**Miniature ship's engine telegraph: product brief**

**Who it is for**
- People who buy nautical gifts: sailors, museum visitors, retiring ships' engineers.
- They want a desk ornament that looks like bridge equipment of the steam age and that they can work by hand. It sends no signal.

**What it must do**
- Show eleven orders: Stop uppermost, one order on each side of it, then four speeds ahead and four astern.
- Be worked and read from both sides of a desk. The two sides agree within 3 degrees.
- Move with one finger, at 0.1 to 0.5 N anywhere on the grip, and stay wherever it is left, without retightening.
- Never rub on the dial or its surround.

**Size and mass**
- 150 to 200 mm tall.
- Within 90 x 90 mm seen from above, in any position.
- At least 36 mm of dial visible.
- No more than 300 g, for posting as a light gift.

**Use and surroundings**
- Indoors, on a polished desk that it must not scratch.
- Touched with bare fingers; it should stay bright without polishing.
- Stands on a slope of 15 degrees without tipping.
- Survives a 30 N knock or tug on the grip, square to the dial, while the base is held.

**Volume and making**
- 1,500 a year, in lots.
- We are a small giftware maker with metal and wood machining, casting, sheet work, joining, polishing and painting. Outside firms nearby offer press work, moulding, die casting, plating, printing, laser work, springs and standard fasteners.

**Fits with**
- Nothing but the desk.

---

**What a finger and a knock ask for**

In use the loads are tiny: a fingertip push and the weight of the handles. The knock sets the strength. I take its 30 N at the middle of the grip, about 34 mm from the pivot, which gives 30 × 33.65 = 1,010 N mm at the hub. It then runs through the head and column to the base.

**Brass above, wood below**

Steam-age bridge equipment means polished brass. Plated zinc die castings would look similar, but 1,500 a year is little work for their dies. A solid brass base would weigh about 740 g (88 cm³ × 8.4 g/cm³), over twice the whole allowance. The same shape in acacia is about 60 g. So the base is turned wood, 76 mm across, varnished red-brown, with 72 mm felt under it.

**A column that cannot be solid**

Solid, the column would weigh 274 g (32.6 cm³ × 8.4). Turning it from 50 mm bar would also start from about 1.5 kg of metal. I sand cast it in CC754S brass round a core that opens at the foot, where the base hides it. Only the outside is turned. The core tapers from the foot to 11 mm across and has 3 mm corner radii. Above the flange the wall is about 2.3 mm at its thinnest, and the column weighs 146 g. Boring the hollow out would save mass, at the price of another operation on a face nobody sees. So far it is as cast.

**A head from one tube and two like caps**

Casting head and column in one piece would put the column in the way when the drum's outside is turned. A separate drum avoids that. It is 1¾ inch brass tube (44.45 mm), bored to 41 mm and 21 mm long.

Each end takes the same cap, turned from brass bar, with a 50 mm rim. The spigot and the 6 mm spindle hole are cut in one chucking, so the two bearings line up through the drum's bore. A press fit would leave the drawn tube in hoop tension, which invites cracking in brass. The spigots therefore have 0.06 mm of play and are bonded with retaining compound. The price is that the inside cannot be serviced.

A small milled saddle on the crown marks the top.

**Two handles that agree**

One spindle through the head links both handles without gears. Round ends held by screw friction could slip out of line, so each end has two flats in a matching hole. The flats measure 3.47 mm in a 3.6 mm hole, so every handle goes on without fitting.

That play lets a loose hub turn 2.6 degrees either way. Both grips are therefore laid against one straight edge while the M2.5 screws are tightened. These are brass-plated steel, and at 0.3 N m each clamps with about 600 N (300 / (0.2 × 2.5)). Brass screws at 0.2 N m would give 400 N, too little for a knock at the grip's tip.

**Staying at Full Ahead**

Each handle weighs 6.7 g with its centre 17 mm out, so the pair tries to fall with 2.2 N mm. Notches would have to be indexed to the dial; plain friction holds at any angle. Friction set by a screw would fade with wear, and a small wave washer has too little travel to absorb the pieces' length errors.

I use a coil spring of 1.3 N/mm squeezed by 4.7 mm, giving 6 N. It presses the spindle's collar onto a nylon washer: 0.2 × 6 × 4.74 = 5.7 N mm. Its other end turns on a PTFE washer: 0.1 × 6 × 4.55 = 2.7 N mm. The second figure stays in the spring as wind-up, so the collar must hold 2.2 + 2.7 = 4.9 N mm. It does, narrowly. There are no stops, so the handles go right round.

**Reading an order through a window**

Eleven orders of 25.5 degrees cover 280.5 degrees, leaving a gap at the bottom. Each handle is a frame whose inward point meets the order's triangle. Its grip starts 28.3 mm from the pivot, clear of the 25 mm rim radius, and ends at 39 mm.

The handles are half-hard brass, 3.04 mm thick. At the inner end of the window the two arms total 4.3 mm of width, so the knock gives 30 × 29 / (4.3 × 3.04² / 6) = about 130 MPa. In 2 mm sheet it would be about 305 MPa, too near yield. At 3,000 a year they are laser cut, which needs no press tool, then broached, tumbled and buffed.

The dials are aluminium sheet bought black anodised. The laser engraves through the coat, so the marks show as bright metal and cannot rub off like print.

**Neck and flange**

The column's 12 mm neck sits in a stepped socket in the drum, with a peg through the wall, and is soft soldered. Brazing would soften the tube. The knock acts 55 mm above this joint. The shoulder ring alone then sees 1,650 / 136 mm³ = 12 MPa, against an estimated 20 MPa that the solder bears briefly.

Three countersunk wood screws hold the flange. They stand square to its sloping top, so their heads seat evenly and the driver leans away from the head. Washers and all screws are bought in standard sizes.

**Building from the head outwards**

1. Solder column and saddle to the drum in a jig, then buff and lacquer them as one. Lacquer the caps and handles singly, with fits and clamped faces masked.
2. Bond in the rear cap.
3. Load the spindle with its washers and spring, and slide it in.
4. Bond the front cap, clamped against the spring until it sets.
5. Glue in the dials.
6. Fit the handles against the straight edge.
7. Screw on the base, brush lacquer over all the screw heads and glue on the felt.

**Against the brief**

- Height: met, 173 mm with the handles upright.
- Plan size: met. The handles sweep 78 mm and the base is 76 mm.
- Mass: missed. It is 367 g, 67 g over. The as-cast column and the solid-turned caps are the cause. The column must be bored out and the caps thinned by 75 g in all, to 292 g, which leaves 8 g for heavier wood and lacquer. How thin both can be for the knock is to be worked out, and the first pieces are to be weighed.
- Visible dial: met, 40.9 mm.
- Eleven orders, both sides: missed in part. Each dial marks all eleven places but carries no order names, so nothing on it tells ahead from astern. The laser must add the names, in mirrored order on the rear, which makes two kinds of dial. A long name such as Finished With Engines gets lines about 6 mm wide, so letters about 1 mm high: whether they read across a desk is to be tried.
- Agreement within 3 degrees: to be tested on assembled pieces. It rests on the straight edge, since the flats alone allow 5.2 degrees between the handles.
- Finger force: 0.16 N at the tip helped by the weight, (8.4 − 2.2) / 39, to 0.37 N at the grip's inner end against it, (8.4 + 2.2) / 28.3. Steady turning is within range, though the friction values are estimates: to be tested. Turning back is missed: at first the spring's wind-up helps as well as the weight, and 0.8 / 39 = 0.02 N can start the handles. The spring's end at the PTFE washer must be keyed to the spindle with hardly any play. The wind-up is only about 4 degrees of twist, so how to key it that closely is to be worked out. Both faces then hold, and the least force is (8.4 − 2.2) / 39 = 0.16 N.
- Staying put: to be tested. Until the spring is keyed, the collar's margin is only 0.8 N mm, and the spring force may fall to about 4.5 N before the handles creep.
- No rubbing: met in normal use, where the spring holds the spindle back and the gap is 0.8 mm. With the spindle pulled fully forward and tilted in its bearings, just over 0.3 mm is left at the rear, and length errors of up to 0.3 mm could use up nearly all of that, and a slightly bent handle the rest. The spindle's shoulders must therefore stand further out; how far is to be worked out before release.
- Slope: met. The centre of mass is about 84 mm up, so it tips at atan(36 / 84) = 23 degrees.
- 30 N knock: met on paper, to be tested. At the grip's tip, the worst place, the handle sees 30 × 34.4 / 6.62 = 156 MPa, against a yield of about 360 MPa for half-hard brass, and the solder 30 × 60.3 / 136 = 13 MPa of its 20. The flange gets 30 × 146.5 = 4,400 N mm. Even if one screw held that alone, 38 mm from the edge it tips on, it would be pulled with 116 N, and 12 mm of screw in hardwood holds several times as much. Prying the hub off its shoulder takes about 30 × 39 / 2.8 + 30 = 450 N of the screw's 600 N. With the 400 N of a brass screw the hub could lift there.
- Desk: met, only felt touches it.
- Staying bright: met by clear lacquer on all the brass that shows. Column, drum and saddle are lacquered as one, the caps and handles singly, and the screw heads once they are tight, so that the driver cannot scratch the coat. Left bare, caps, handles and screws would tarnish under fingers.
- Volume: met by choice of process; the only press tool is a steel-rule die for the felt. Not costed.

**Next**

1. Redraw column, caps, dials, spring and spindle: the model below still has the old ones, and its release waits for all five.

design.py (build123d, millimetres) builds the pieces and their assembly, and ends with product, the parts list, where each made piece names the folder of its shop programs. Its other words: bodies: what moves as one, the first standing still; joins: how the copies of a body hold; joints: a tree, each at 0 in the pose drawn; holds_by: the pair that keeps a setting, or hand, or load; springs: their two ends; order: each copy with the way it comes from, and how far; show: about six seconds of the product at work; yearly: how many are made in a year; spec: the ratings, loads, sizes and flows of such a product.

FILE: design.py
"""Miniature ship's engine telegraph: a brass head and column on a turned wooden base."""
import math

from build123d import *


# Base and pad
BASE_D, BASE_H = 76, 25.5
BAND_H, BAND_R = 5.5, 0.8  # upright band at the foot, and its edges
TORUS_D, TORUS_H, TORUS_R = 72, 8, 3  # bead above the band
FLANK_R = 26  # hollow flank
TOP_D, TOP_H, TOP_R = 58, 24.5, 2  # rounded shoulder
PLINTH_D, PLINTH_R = 53.5, 0.6  # low step under the flange
PAD_D, PAD_T = 72, 1  # felt

# Column, heights from the underside of its flange
FLANGE_D, FLANGE_RIM, FLANGE_H = 50, 1.8, 5
FOOT_D, FOOT_H = 30.5, 12
CONE_D, CONE_H = 23.6, 19.3
BEAD_H, BEAD_R = 20.8, 1
FLARE_D, FLARE_R = 23, 50  # the taper spreads at its lower end
TAPER_D, TAPER_H = 20.5, 30
WAIST_D, WAIST_H = 13.3, 72
COLLAR_D, COLLAR_FROM, COLLAR_TO, COLLAR_R = 14, 72.5, 75.5, 5
NECK_D, NECK_H = 12, 78.3
CORE = [(32, 0), (25.5, 3.5), (25.5, 11), (18, 19.5), (15.5, 30), (11, 56)]  # (diameter, height) of the hollow, left as cast
CORE_R = 3
PEG_D, PEG_L, PEG_LEAD = 8, 3, 0.5  # the neck's peg in the drum
SOLDER_GAP = 0.1  # on the diameter

# Flange screws: countersunk wood screws 2.5 x 16, square to the flange's slope
SCREW_CIRCLE, SCREW_FIRST = 40, 79
SCREW_COUNT = 3
SCREW_HEAD = 5
SCREW_D, SCREW_L, SCREW_TIP = 2.5, 16, 3
SCREW_CLEAR, PILOT_D, PILOT_DEPTH = 2.7, 1.8, 14
SLOT_W, SLOT_DEPTH = 0.7, 0.7

# Drum and top boss
PIVOT_Z = 134
DRUM_D, DRUM_L = 44.45, 21  # 1 3/4 in tube, its diameter
DRUM_BORE, DRUM_LEAD = 41, 0.3
SEAT_R = 21.3  # floor of the socket that the neck is soldered into
BOSS_H, BOSS_TOP_W, BOSS_L, BOSS_SLOPE, BOSS_R = 25.5, 9, 10, 50, 1  # a saddle with sloping flanks, its height from the pivot
BOSS_W = 16  # its foot is behind the rim

# End caps, heights outward from the drum's end
RIM_D, RIM_H, RIM_FRONT_R, RIM_BACK_R = 50, 4.5, 1.3, 2
RIM_CROWN_D, LIP_H = 47, 3.6  # the face is dished from the crown down to the lip
RECESS_D, RECESS_H = 41.4, 2.4
WALL_T = 1.2
SPIGOT_D, SPIGOT_BORE, SPIGOT_L, SPIGOT_LEAD = DRUM_BORE - 0.06, 38.5, 3, 0.4  # bonded slip fit
BEARING_D = 6  # reamed

# Dials; the rear one has the same marks
DIAL_D = RECESS_D - 0.5
DIAL_T, DIAL_HOLE = 0.91, 7
ORDERS, SPEEDS, ORDER_ANGLE = 11, 4, 25.5  # four speeds each way
RING_R, MIDDLE_R, INNER_R = 20, 10.4, 7.1
RING_W = 1  # a broad border, which runs out at the edge
INDEX_R, INDEX_W = 16.8, 4  # each order's triangle
LINE_W, LINE_DEPTH = 0.45, DIAL_T / 4

# Handles, heights from the pivot
HANDLE_T, HANDLE_GAP = 3.04, 0.8  # 30 N on the middle of the tab puts 132 MPa in the arms
HUB_D, ROOT_W, REACH = 10, 7.5, 39
FRAME_W, FRAME_H = 12.3, 20
NOTCH_W, NOTCH_H = 6.8, 22.8
EAR_W, EAR_H = 9, 25.5
TAB_W, TAB_H, TAB_R, CORNER_R = 5.2, 28.3, 1, 0.6
SILL_W, SILL_H = 3.6, 4.6
WINDOW_W, WINDOW_H, WINDOW_R = 7.8, 20.3, 1
POINT_W, POINT_H, POINT_R = 3.8, 17.4, 0.4

# Spindle and friction stack
SPINDLE_D = BEARING_D - 0.07
KEY_D, KEY_FLATS = 4.6, 3.6  # the hubs' broached holes, with two flats
KEY_PLAY = 0.13  # across the flats, as much as hub and tenon can stray together; the screws clamp the hubs fast
TENON_D, TENON_FLATS, TENON_L = KEY_D - 0.05, KEY_FLATS - KEY_PLAY, 2.8
SPINDLE_LEAD = 0.2  # chamfers on tenons and journals
PIVOT_HEAD, PIVOT_HEAD_H, PIVOT_HEAD_SIDE, PIVOT_HEAD_R = 5.3, 1.5, 1, 0.8  # binding head
PIVOT_SLOT, PIVOT_SLOT_TURN = 0.8, 25
PIVOT_D, PIVOT_PITCH, PIVOT_L, PIVOT_TAP, PIVOT_DRILL = 2.5, 0.45, 6, 7, 9  # M2.5 x 6 and its hole
THRUST_D, THRUST_L, GUIDE_D = 12, 2, 7.5  # the collar and the spring's guide keep the spindle between the caps
END_PLAY = 0.4  # at the guide's shoulder, more than the 0.3 that the lengths can stray together
# The spring presses the collar onto a nylon washer with 6 N. That face holds 5.7 N mm, more than the handles' weight
SPRING_D, SPRING_WIRE, SPRING_COILS, SPRING_FREE = 10, 0.9, 6, 23.5  # 1.3 N/mm
WASHER_D, WASHER_BORE = 12, 6.4  # M6 washers inside the caps
PTFE_T, NYLON_T = 1.6, 1  # under the spring and under the collar

# Worked-out places
COLUMN_Z = PAD_T + BASE_H
COLUMN_H = PIVOT_Z - SEAT_R - COLUMN_Z
FLANGE_SLOPE = math.degrees(math.atan2(FLANGE_H - FLANGE_RIM, (FLANGE_D - FOOT_D) / 2))
SCREW_Z = FLANGE_RIM + (FLANGE_D - SCREW_CIRCLE) / 2 * math.tan(math.radians(FLANGE_SLOPE))
SCREW_SEATS = [Rot(0, 0, SCREW_FIRST + 360 / SCREW_COUNT * i) * Pos(SCREW_CIRCLE / 2, 0, SCREW_Z) * Rot(0, FLANGE_SLOPE, 0)
               for i in range(SCREW_COUNT)]
PILOT_START = SCREW_Z / math.cos(math.radians(FLANGE_SLOPE))  # from a screw's head down to the wood
WALL_H = RECESS_H - WALL_T
HUB_H = RIM_H + HANDLE_GAP
SHOULDER_L = DRUM_L + 2 * HUB_H  # the screws clamp the hubs on these shoulders
WALL_Y = DRUM_L / 2 + WALL_H  # the caps' inner faces, from the middle of the head
SPRING_Y, THRUST_Y = PTFE_T - WALL_Y, WALL_Y - NYLON_T  # the spring's front end and the collar's rear face
SPRING_L = THRUST_Y - THRUST_L - SPRING_Y
EDGES = [(i - ORDERS / 2) * ORDER_ANGLE for i in range(ORDERS + 1)]  # of the orders, from upright
BAND_FROM, BAND_TO = EDGES[-SPEEDS - 1], EDGES[-1]  # the ahead and astern bands
ARCS = [(MIDDLE_R, -BAND_TO, BAND_TO), (INNER_R, BAND_FROM, BAND_TO), (INNER_R, -BAND_TO, -BAND_FROM)]
DIVIDERS = [(a, INNER_R if abs(a) in (BAND_FROM, BAND_TO) else MIDDLE_R) for a in EDGES]
INDEXES = [a + ORDER_ANGLE / 2 for a in EDGES[:-1]]
DRILL_POINT = math.tan(math.radians(31))  # 118 degree drills

UP = (Align.CENTER, Align.CENTER, Align.MIN)


def corners(sketch, *points):
    """The sketch's vertices nearest to the points."""
    return [sketch.vertices().sort_by_distance((x, y, 0))[0] for x, y in points]


def both_sides(points):
    return points + [(-x, y) for x, y in reversed(points) if x]


def drilled(d, depth):
    """A blind hole from z = 0 upward, with the drill's point."""
    with BuildPart() as hole:
        with BuildSketch(Plane.XZ):
            Polygon((0, 0), (d / 2, 0), (d / 2, depth), (0, depth + d / 2 * DRILL_POINT), align=None)
        revolve(axis=Axis.Z)
    return hole.part


def make_base():
    with BuildPart() as base:
        with BuildSketch(Plane.XZ) as section:
            with BuildLine():
                Polyline((TOP_D / 2, TOP_H), (PLINTH_D / 2, TOP_H), (PLINTH_D / 2, BASE_H), (0, BASE_H), (0, 0), (BASE_D / 2, 0),
                         (BASE_D / 2, BAND_H), (TORUS_D / 2, BAND_H), (TORUS_D / 2, TORUS_H))
                RadiusArc((TORUS_D / 2, TORUS_H), (TOP_D / 2, TOP_H), FLANK_R)
            make_face()
            fillet(corners(section, (BASE_D / 2, 0), (BASE_D / 2, BAND_H)), BAND_R)
            fillet(corners(section, (TORUS_D / 2, TORUS_H)), TORUS_R)
            fillet(corners(section, (TOP_D / 2, TOP_H)), TOP_R)
            fillet(corners(section, (PLINTH_D / 2, BASE_H)), PLINTH_R)
        revolve(axis=Axis.Z)
        with Locations([Pos(0, 0, BASE_H) * seat * Rot(180, 0, 0) for seat in SCREW_SEATS]):
            add(drilled(PILOT_D, PILOT_START + PILOT_DEPTH), mode=Mode.SUBTRACT)
    return base.part


def make_pad():
    with BuildPart() as pad:
        Cylinder(PAD_D / 2, PAD_T, align=UP)
    return pad.part


def make_core(print_l=1):
    """The column's hollow, with a print of this length below the flange."""
    wall = [(d / 2, z) for d, z in CORE]
    with BuildPart() as core:
        with BuildSketch(Plane.XZ) as section:
            Polygon((0, -print_l - 1), (wall[0][0], -print_l), *wall, (0, wall[-1][1] + 1), align=None)
            fillet(corners(section, *wall[1:]), CORE_R)
        revolve(axis=Axis.Z)
    return core.part


def make_column():
    with BuildPart() as column:
        with BuildSketch(Plane.XZ):
            with BuildLine():
                Polyline((NECK_D / 2, NECK_H), (NECK_D / 2, COLUMN_H), (0, COLUMN_H), (0, 0), (FLANGE_D / 2, 0),
                         (FLANGE_D / 2, FLANGE_RIM), (FOOT_D / 2, FLANGE_H), (FOOT_D / 2, FOOT_H), (CONE_D / 2, CONE_H))
                RadiusArc((CONE_D / 2, CONE_H), (FLARE_D / 2, BEAD_H), -BEAD_R)
                RadiusArc((FLARE_D / 2, BEAD_H), (TAPER_D / 2, TAPER_H), FLARE_R)
                Polyline((TAPER_D / 2, TAPER_H), (WAIST_D / 2, WAIST_H), (COLLAR_D / 2, COLLAR_FROM), (COLLAR_D / 2, COLLAR_TO))
                RadiusArc((COLLAR_D / 2, COLLAR_TO), (NECK_D / 2, NECK_H), -COLLAR_R)
            make_face()
        revolve(axis=Axis.Z)
        add(make_core(), mode=Mode.SUBTRACT)
        with Locations((0, 0, COLUMN_H)):
            Cylinder((PEG_D - SOLDER_GAP) / 2, PEG_L, align=UP)
        chamfer(column.edges().group_by(Axis.Z)[-1], PEG_LEAD)
        with Locations([seat * Pos(0, 0, 0.5) for seat in SCREW_SEATS]):  # the countersink's cone runs on past the face
            CounterSinkHole(SCREW_CLEAR / 2, SCREW_HEAD / 2 + 0.5, depth=2 * FLANGE_H, counter_sink_angle=90)
    return column.part


def make_drum():
    with BuildPart() as drum:
        Cylinder(DRUM_D / 2, DRUM_L)
        Hole(DRUM_BORE / 2)
        chamfer(drum.edges().filter_by(GeomType.CIRCLE).sort_by(SortBy.RADIUS)[:2], DRUM_LEAD)
        with Locations(Plane.XZ.offset(DRUM_D / 2)):
            CounterBoreHole(PEG_D / 2, (NECK_D + SOLDER_GAP) / 2, DRUM_D / 2 - SEAT_R, depth=DRUM_D / 2)
    return drum.part


def make_boss():
    """Its origin lies on the drum's axis."""
    with BuildPart() as boss:
        with BuildSketch() as outline:
            flank = (BOSS_W - BOSS_TOP_W) / 2 * math.tan(math.radians(BOSS_SLOPE))
            Polygon(*both_sides([(BOSS_W / 2, 0), (BOSS_W / 2, BOSS_H - flank), (BOSS_TOP_W / 2, BOSS_H)]), align=None)
            fillet(outline.vertices().group_by(Axis.Y)[-1], BOSS_R)
            Circle(DRUM_D / 2, mode=Mode.SUBTRACT)
        extrude(amount=BOSS_L / 2, both=True)
    return boss.part


def make_cap():
    with BuildPart() as cap:
        with BuildSketch(Plane.XZ) as section:
            Polygon((0, WALL_H), (SPIGOT_BORE / 2, WALL_H), (SPIGOT_BORE / 2, -SPIGOT_L),
                    (SPIGOT_D / 2 - SPIGOT_LEAD / 2, -SPIGOT_L), (SPIGOT_D / 2, SPIGOT_LEAD - SPIGOT_L), (SPIGOT_D / 2, 0),
                    (RIM_D / 2, 0), (RIM_D / 2, RIM_H), (RIM_CROWN_D / 2, RIM_H), (RECESS_D / 2, LIP_H),
                    (RECESS_D / 2, RECESS_H), (0, RECESS_H), align=None)
            fillet(corners(section, (RIM_D / 2, 0)), RIM_BACK_R)
            fillet(corners(section, (RIM_D / 2, RIM_H)), RIM_FRONT_R)
        revolve(axis=Axis.Z)
        Hole(BEARING_D / 2)
    return cap.part


def make_dial():
    with BuildPart() as dial:
        Cylinder(DIAL_D / 2, DIAL_T, align=UP)
        Hole(DIAL_HOLE / 2)
        with BuildSketch(Plane.XY.offset(DIAL_T)):
            Circle(RING_R + RING_W / 2)
            Circle(RING_R - RING_W / 2, mode=Mode.SUBTRACT)
            for r, start, end in ARCS:
                with BuildLine(mode=Mode.PRIVATE):
                    arc = CenterArc((0, 0), r, 90 + start, end - start)
                SlotArc(arc, LINE_W)
            for angle, r in DIVIDERS:
                with Locations(Rot(0, 0, angle) * Pos(0, (r + RING_R) / 2)):
                    Rectangle(LINE_W, RING_R - r)
            with Locations([Rot(0, 0, angle) for angle in INDEXES]):
                Polygon((0, INDEX_R), (INDEX_W / 2, RING_R), (-INDEX_W / 2, RING_R), align=None)
        extrude(amount=-LINE_DEPTH, mode=Mode.SUBTRACT)
    return dial.part


def make_handle():
    root = (ROOT_W / 2, math.sqrt(HUB_D**2 - ROOT_W**2) / 2)
    edge = [root, (FRAME_W / 2, FRAME_H), (NOTCH_W / 2, NOTCH_H), (EAR_W / 2, EAR_H), (TAB_W / 2, TAB_H)]
    window = [(SILL_W / 2, SILL_H), (WINDOW_W / 2, WINDOW_H), (POINT_W / 2, WINDOW_H)]
    with BuildPart() as handle:
        with BuildSketch() as outline:
            Circle(HUB_D / 2)
            Polygon(*both_sides(edge + [(TAB_W / 2, REACH)]), align=None)
            Polygon(*both_sides(window + [(0, POINT_H)]), align=None, mode=Mode.SUBTRACT)
            fillet(corners(outline, *both_sides(edge + window[:1])), CORNER_R)
            fillet(corners(outline, *both_sides(window[1:])), WINDOW_R)
            fillet(corners(outline, *both_sides([(TAB_W / 2, REACH)])), TAB_R)
            fillet(corners(outline, (0, POINT_H)), POINT_R)
        extrude(amount=HANDLE_T)
        with BuildSketch():  # hole for the spindle's tenon
            Circle(KEY_D / 2)
            Rectangle(HUB_D, KEY_FLATS, mode=Mode.INTERSECT)
        extrude(amount=HANDLE_T, mode=Mode.SUBTRACT)
    return handle.part


def make_spindle():
    """Its +z points to the front."""
    ends = [Rot(a, 0, 0) * Pos(0, 0, -SHOULDER_L / 2 - TENON_L) for a in (0, 180)]
    with BuildPart() as spindle:
        for d, length in ((SPINDLE_D, SHOULDER_L), (TENON_D, SHOULDER_L + 2 * TENON_L)):
            Cylinder(d / 2, length)
            rims = spindle.edges().group_by(Axis.Z)
            chamfer(rims[0] + rims[-1], SPINDLE_LEAD)
        with Locations((0, 0, -THRUST_Y)):
            Cylinder(THRUST_D / 2, THRUST_L, align=UP)
            Cylinder(GUIDE_D / 2, THRUST_L + SPRING_L - END_PLAY, align=UP)
        with Locations(ends):
            with GridLocations(0, TENON_FLATS + TENON_D, 1, 2):
                Box(TENON_D, TENON_D, TENON_L, align=UP, mode=Mode.SUBTRACT)
            Cylinder(PIVOT_D / 2, PIVOT_TAP, align=UP, mode=Mode.SUBTRACT)
            add(drilled(PIVOT_D - PIVOT_PITCH, PIVOT_DRILL), mode=Mode.SUBTRACT)
    return spindle.part


def make_washer(thickness):
    with BuildPart() as washer:
        Cylinder(WASHER_D / 2, thickness, align=UP)
        Hole(WASHER_BORE / 2)
    return washer.part


def make_spring():
    with BuildPart() as spring:
        Cylinder(SPRING_D / 2, SPRING_L, align=UP)
        Hole(SPRING_D / 2 - SPRING_WIRE)
    return spring.part


def make_pivot_screw():
    with BuildPart() as screw:
        with BuildSketch(Plane.XZ) as section:
            with BuildLine():
                Polyline((0, PIVOT_HEAD_H), (0, -PIVOT_L), (PIVOT_D / 2, -PIVOT_L), (PIVOT_D / 2, 0), (PIVOT_HEAD / 2, 0),
                         (PIVOT_HEAD / 2, PIVOT_HEAD_SIDE))
                TangentArc((0, PIVOT_HEAD_H), (PIVOT_HEAD / 2, PIVOT_HEAD_SIDE), tangent=(1, 0))
            make_face()
            fillet(corners(section, (PIVOT_HEAD / 2, PIVOT_HEAD_SIDE)), PIVOT_HEAD_R)
        revolve(axis=Axis.Z)
        with Locations((0, 0, PIVOT_HEAD_H)):
            Box(2 * PIVOT_HEAD, PIVOT_SLOT, 2 * SLOT_DEPTH, mode=Mode.SUBTRACT)
    return screw.part


def make_flange_screw():
    with BuildPart() as screw:
        with BuildSketch(Plane.XZ):
            Polygon((0, 0), (0, -SCREW_L), (SCREW_D / 2, SCREW_TIP - SCREW_L), (SCREW_D / 2, (SCREW_D - SCREW_HEAD) / 2),
                    (SCREW_HEAD / 2, 0), align=None)
        revolve(axis=Axis.Z)
        Box(SCREW_HEAD, SLOT_W, 2 * SLOT_DEPTH, mode=Mode.SUBTRACT)
    return screw.part


if __name__ == "__main__":
    cap, dial, handle = make_cap(), make_dial(), make_handle()
    pivot_screw, flange_screw = make_pivot_screw(), make_flange_screw()
    pivot = Pos(0, 0, PIVOT_Z)
    forward, backward = pivot * Rot(90, 0, 0), pivot * Rot(90, 0, 0) * Rot(0, 180, 0)
    ends = [way * Pos(0, 0, DRUM_L / 2) for way in (forward, backward)]
    hubs = [way * Pos(0, 0, SHOULDER_L / 2) for way in (forward, backward)]
    assembly = Compound(children=[
        Pos(0, 0, PAD_T) * make_base(),  # Base-1
        Location() * make_pad(),  # Pad-1
        Pos(0, 0, COLUMN_Z) * make_column(),  # Column-1
        *[Pos(0, 0, COLUMN_Z) * seat * flange_screw for seat in SCREW_SEATS],  # Flange screw
        forward * make_drum(),  # Drum-1
        forward * make_boss(),  # Top boss-1
        *[end * cap for end in ends],  # End cap
        *[end * Pos(0, 0, RECESS_H) * dial for end in ends],  # Dial
        forward * make_spindle(),  # Spindle-1
        backward * Pos(0, 0, -WALL_Y) * make_washer(PTFE_T),  # Washer-1
        backward * Pos(0, 0, SPRING_Y) * make_spring(),  # Spring-1
        backward * Pos(0, 0, THRUST_Y) * make_washer(NYLON_T),  # Friction washer-1
        *[hub * handle for hub in hubs],  # Handle
        *[hub * Pos(0, 0, HANDLE_T) * Rot(0, 0, PIVOT_SLOT_TURN) * pivot_screw for hub in hubs],  # Pivot screw
    ])

FRONT, REAR, ABOVE, BELOW = [0, -1, 0], [0, 1, 0], [0, 0, 1], [0, 0, -1]
KNOCK_Z = PIVOT_Z + (TAB_H + REACH) / 2
product = {
    "name": "Miniature ship's engine telegraph",
    "yearly": 1500,
    "pieces": {
        "Base": {"folder": "base", "material": "acacia", "finish": "mahogany"},  # acacia under a red-brown varnish
        "Pad": {"folder": "pad", "material": "felt", "finish": "black felt"},
        "Column": {"folder": "column", "material": "brass CC754S", "finish": "polished brass"},
        "Drum": {"folder": "drum", "material": "brass C260", "finish": "polished brass"},
        "Top boss": {"folder": "top_boss", "material": "brass C360", "finish": "polished brass"},
        "End cap": {"folder": "end_cap", "material": "brass C360", "finish": "polished brass"},
        # Cut from sheet that is bought black anodised: the engraving goes through the coat and shows bright
        "Dial": {"folder": "dial", "material": "aluminium 5052-H32", "finish": "black anodised", "inside": "aluminium"},
        "Spindle": {"folder": "spindle", "material": "brass C360", "finish": "brass"},
        "Spring": {"folder": "spring", "material": "stainless steel 304", "finish": "stainless steel"},
        "Handle": {"folder": "handle", "material": "brass C260", "finish": "polished brass"},
        "Washer": {"bought": "ptfe washer M6, 6.4 x 12 x 1.6", "material": "ptfe", "finish": "white plastic", "grams": 0.28},
        "Friction washer": {"bought": "plastic washer M6, 6.4 x 12 x 1, thin, nylon", "material": "pa66", "finish": "white nylon", "grams": 0.09},
        "Pivot screw": {"bought": "slotted binding head screw M2.5 x 6, steel, brass plated", "material": "steel", "finish": "polished brass", "grams": 0.4,
                        "threads": [{"male": True, "d": PIVOT_D, "pitch": PIVOT_PITCH, "from": [0, 0, 0], "to": [0, 0, -PIVOT_L]}]},
        "Flange screw": {"bought": "WOOD 2.5x16", "material": "brass", "finish": "brass"},  # with a slotted head
    },
    "bodies": {"frame": ["Base-1"],
               "handles": ["Spindle-1", "Spring-1", "Handle-1", "Handle-2", "Pivot screw-1", "Pivot screw-2"]},
    # Soft solder, which leaves the tube hard; the caps are bonded with retaining compound
    "joins": [["Pad-1", "Base-1", "glue"],
              ["Column-1", "Drum-1", "solder"], ["Top boss-1", "Drum-1", "solder"],
              ["End cap-1", "Drum-1", "glue"], ["End cap-2", "Drum-1", "glue"],
              ["Dial-1", "End cap-1", "glue"], ["Dial-2", "End cap-2", "glue"]],
    "joints": [{"name": "order", "type": "hinge", "on": "frame", "moves": "handles", "at": [0, 0, PIVOT_Z], "axis": REAR,
                "holds_by": ["Spindle-1", "Friction washer-1"]}],  # no stops: the handles go right round
    "springs": [{"copy": "Spring-1", "from": ["frame", [0, SPRING_Y, PIVOT_Z]], "to": ["handles", [0, SPRING_Y + SPRING_L, PIVOT_Z]]}],

    "order": [
        # A jig holds drum, boss and column square, and the flange's holes at their angle; they are then buffed and lacquered as one.
        # Caps and handles are lacquered singly, with fits and clamped faces masked, and the screw heads once they are tight.
        {"put": ["Drum-1"]},
        {"put": ["Top boss-1"], "from": ABOVE, "travel": 20},
        {"put": ["Column-1"], "from": BELOW, "travel": 20},
        {"put": ["End cap-2"], "from": REAR, "travel": 20},
        {"group": "spindle", "steps": [
            {"put": ["Spindle-1"]},
            {"put": ["Friction washer-1"], "from": REAR, "travel": 25},
            {"put": ["Spring-1"], "from": FRONT, "travel": 35},
            {"put": ["Washer-1"], "from": FRONT, "travel": 25}]},
        {"put": ["@spindle"], "from": FRONT, "travel": 45},
        {"put": ["End cap-1"], "from": FRONT, "travel": 25},  # a spring clamp holds it until the compound has set
        {"put": ["Dial-1"], "from": FRONT, "travel": 20},
        {"put": ["Dial-2"], "from": REAR, "travel": 20},
        # Both tabs lie against one straight edge while their screws are tightened
        *[{"put": [f"{name}-{n}"], "from": side, "travel": 20}
          for n, side in ((1, FRONT), (2, REAR)) for name in ("Handle", "Pivot screw")],
        {"put": ["Base-1"], "from": BELOW, "travel": 20},
        *[{"put": [f"Flange screw-{i + 1}"], "from": list(Plane(seat).z_dir), "travel": 25} for i, seat in enumerate(SCREW_SEATS)],
        {"put": ["Pad-1"], "from": BELOW, "travel": 10},
    ],
    "show": [{"move": {"order": steps * ORDER_ANGLE}, "seconds": seconds}
             for steps, seconds in ((-1, 0.7), (-5, 1.3), (0, 1.3), (5, 1.4), (0, 1.3))],

    "spec": {"size": [BASE_D, BASE_D, 178], "grams": 272,
             "work": [{"drive": "order", "by": "finger", "out": "order", "travel": 360}],
             "loads": [{"on": "Handle-1", "newtons": 30, "way": FRONT, "at": [0, -SHOULDER_L / 2, KNOCK_Z]}]},
}
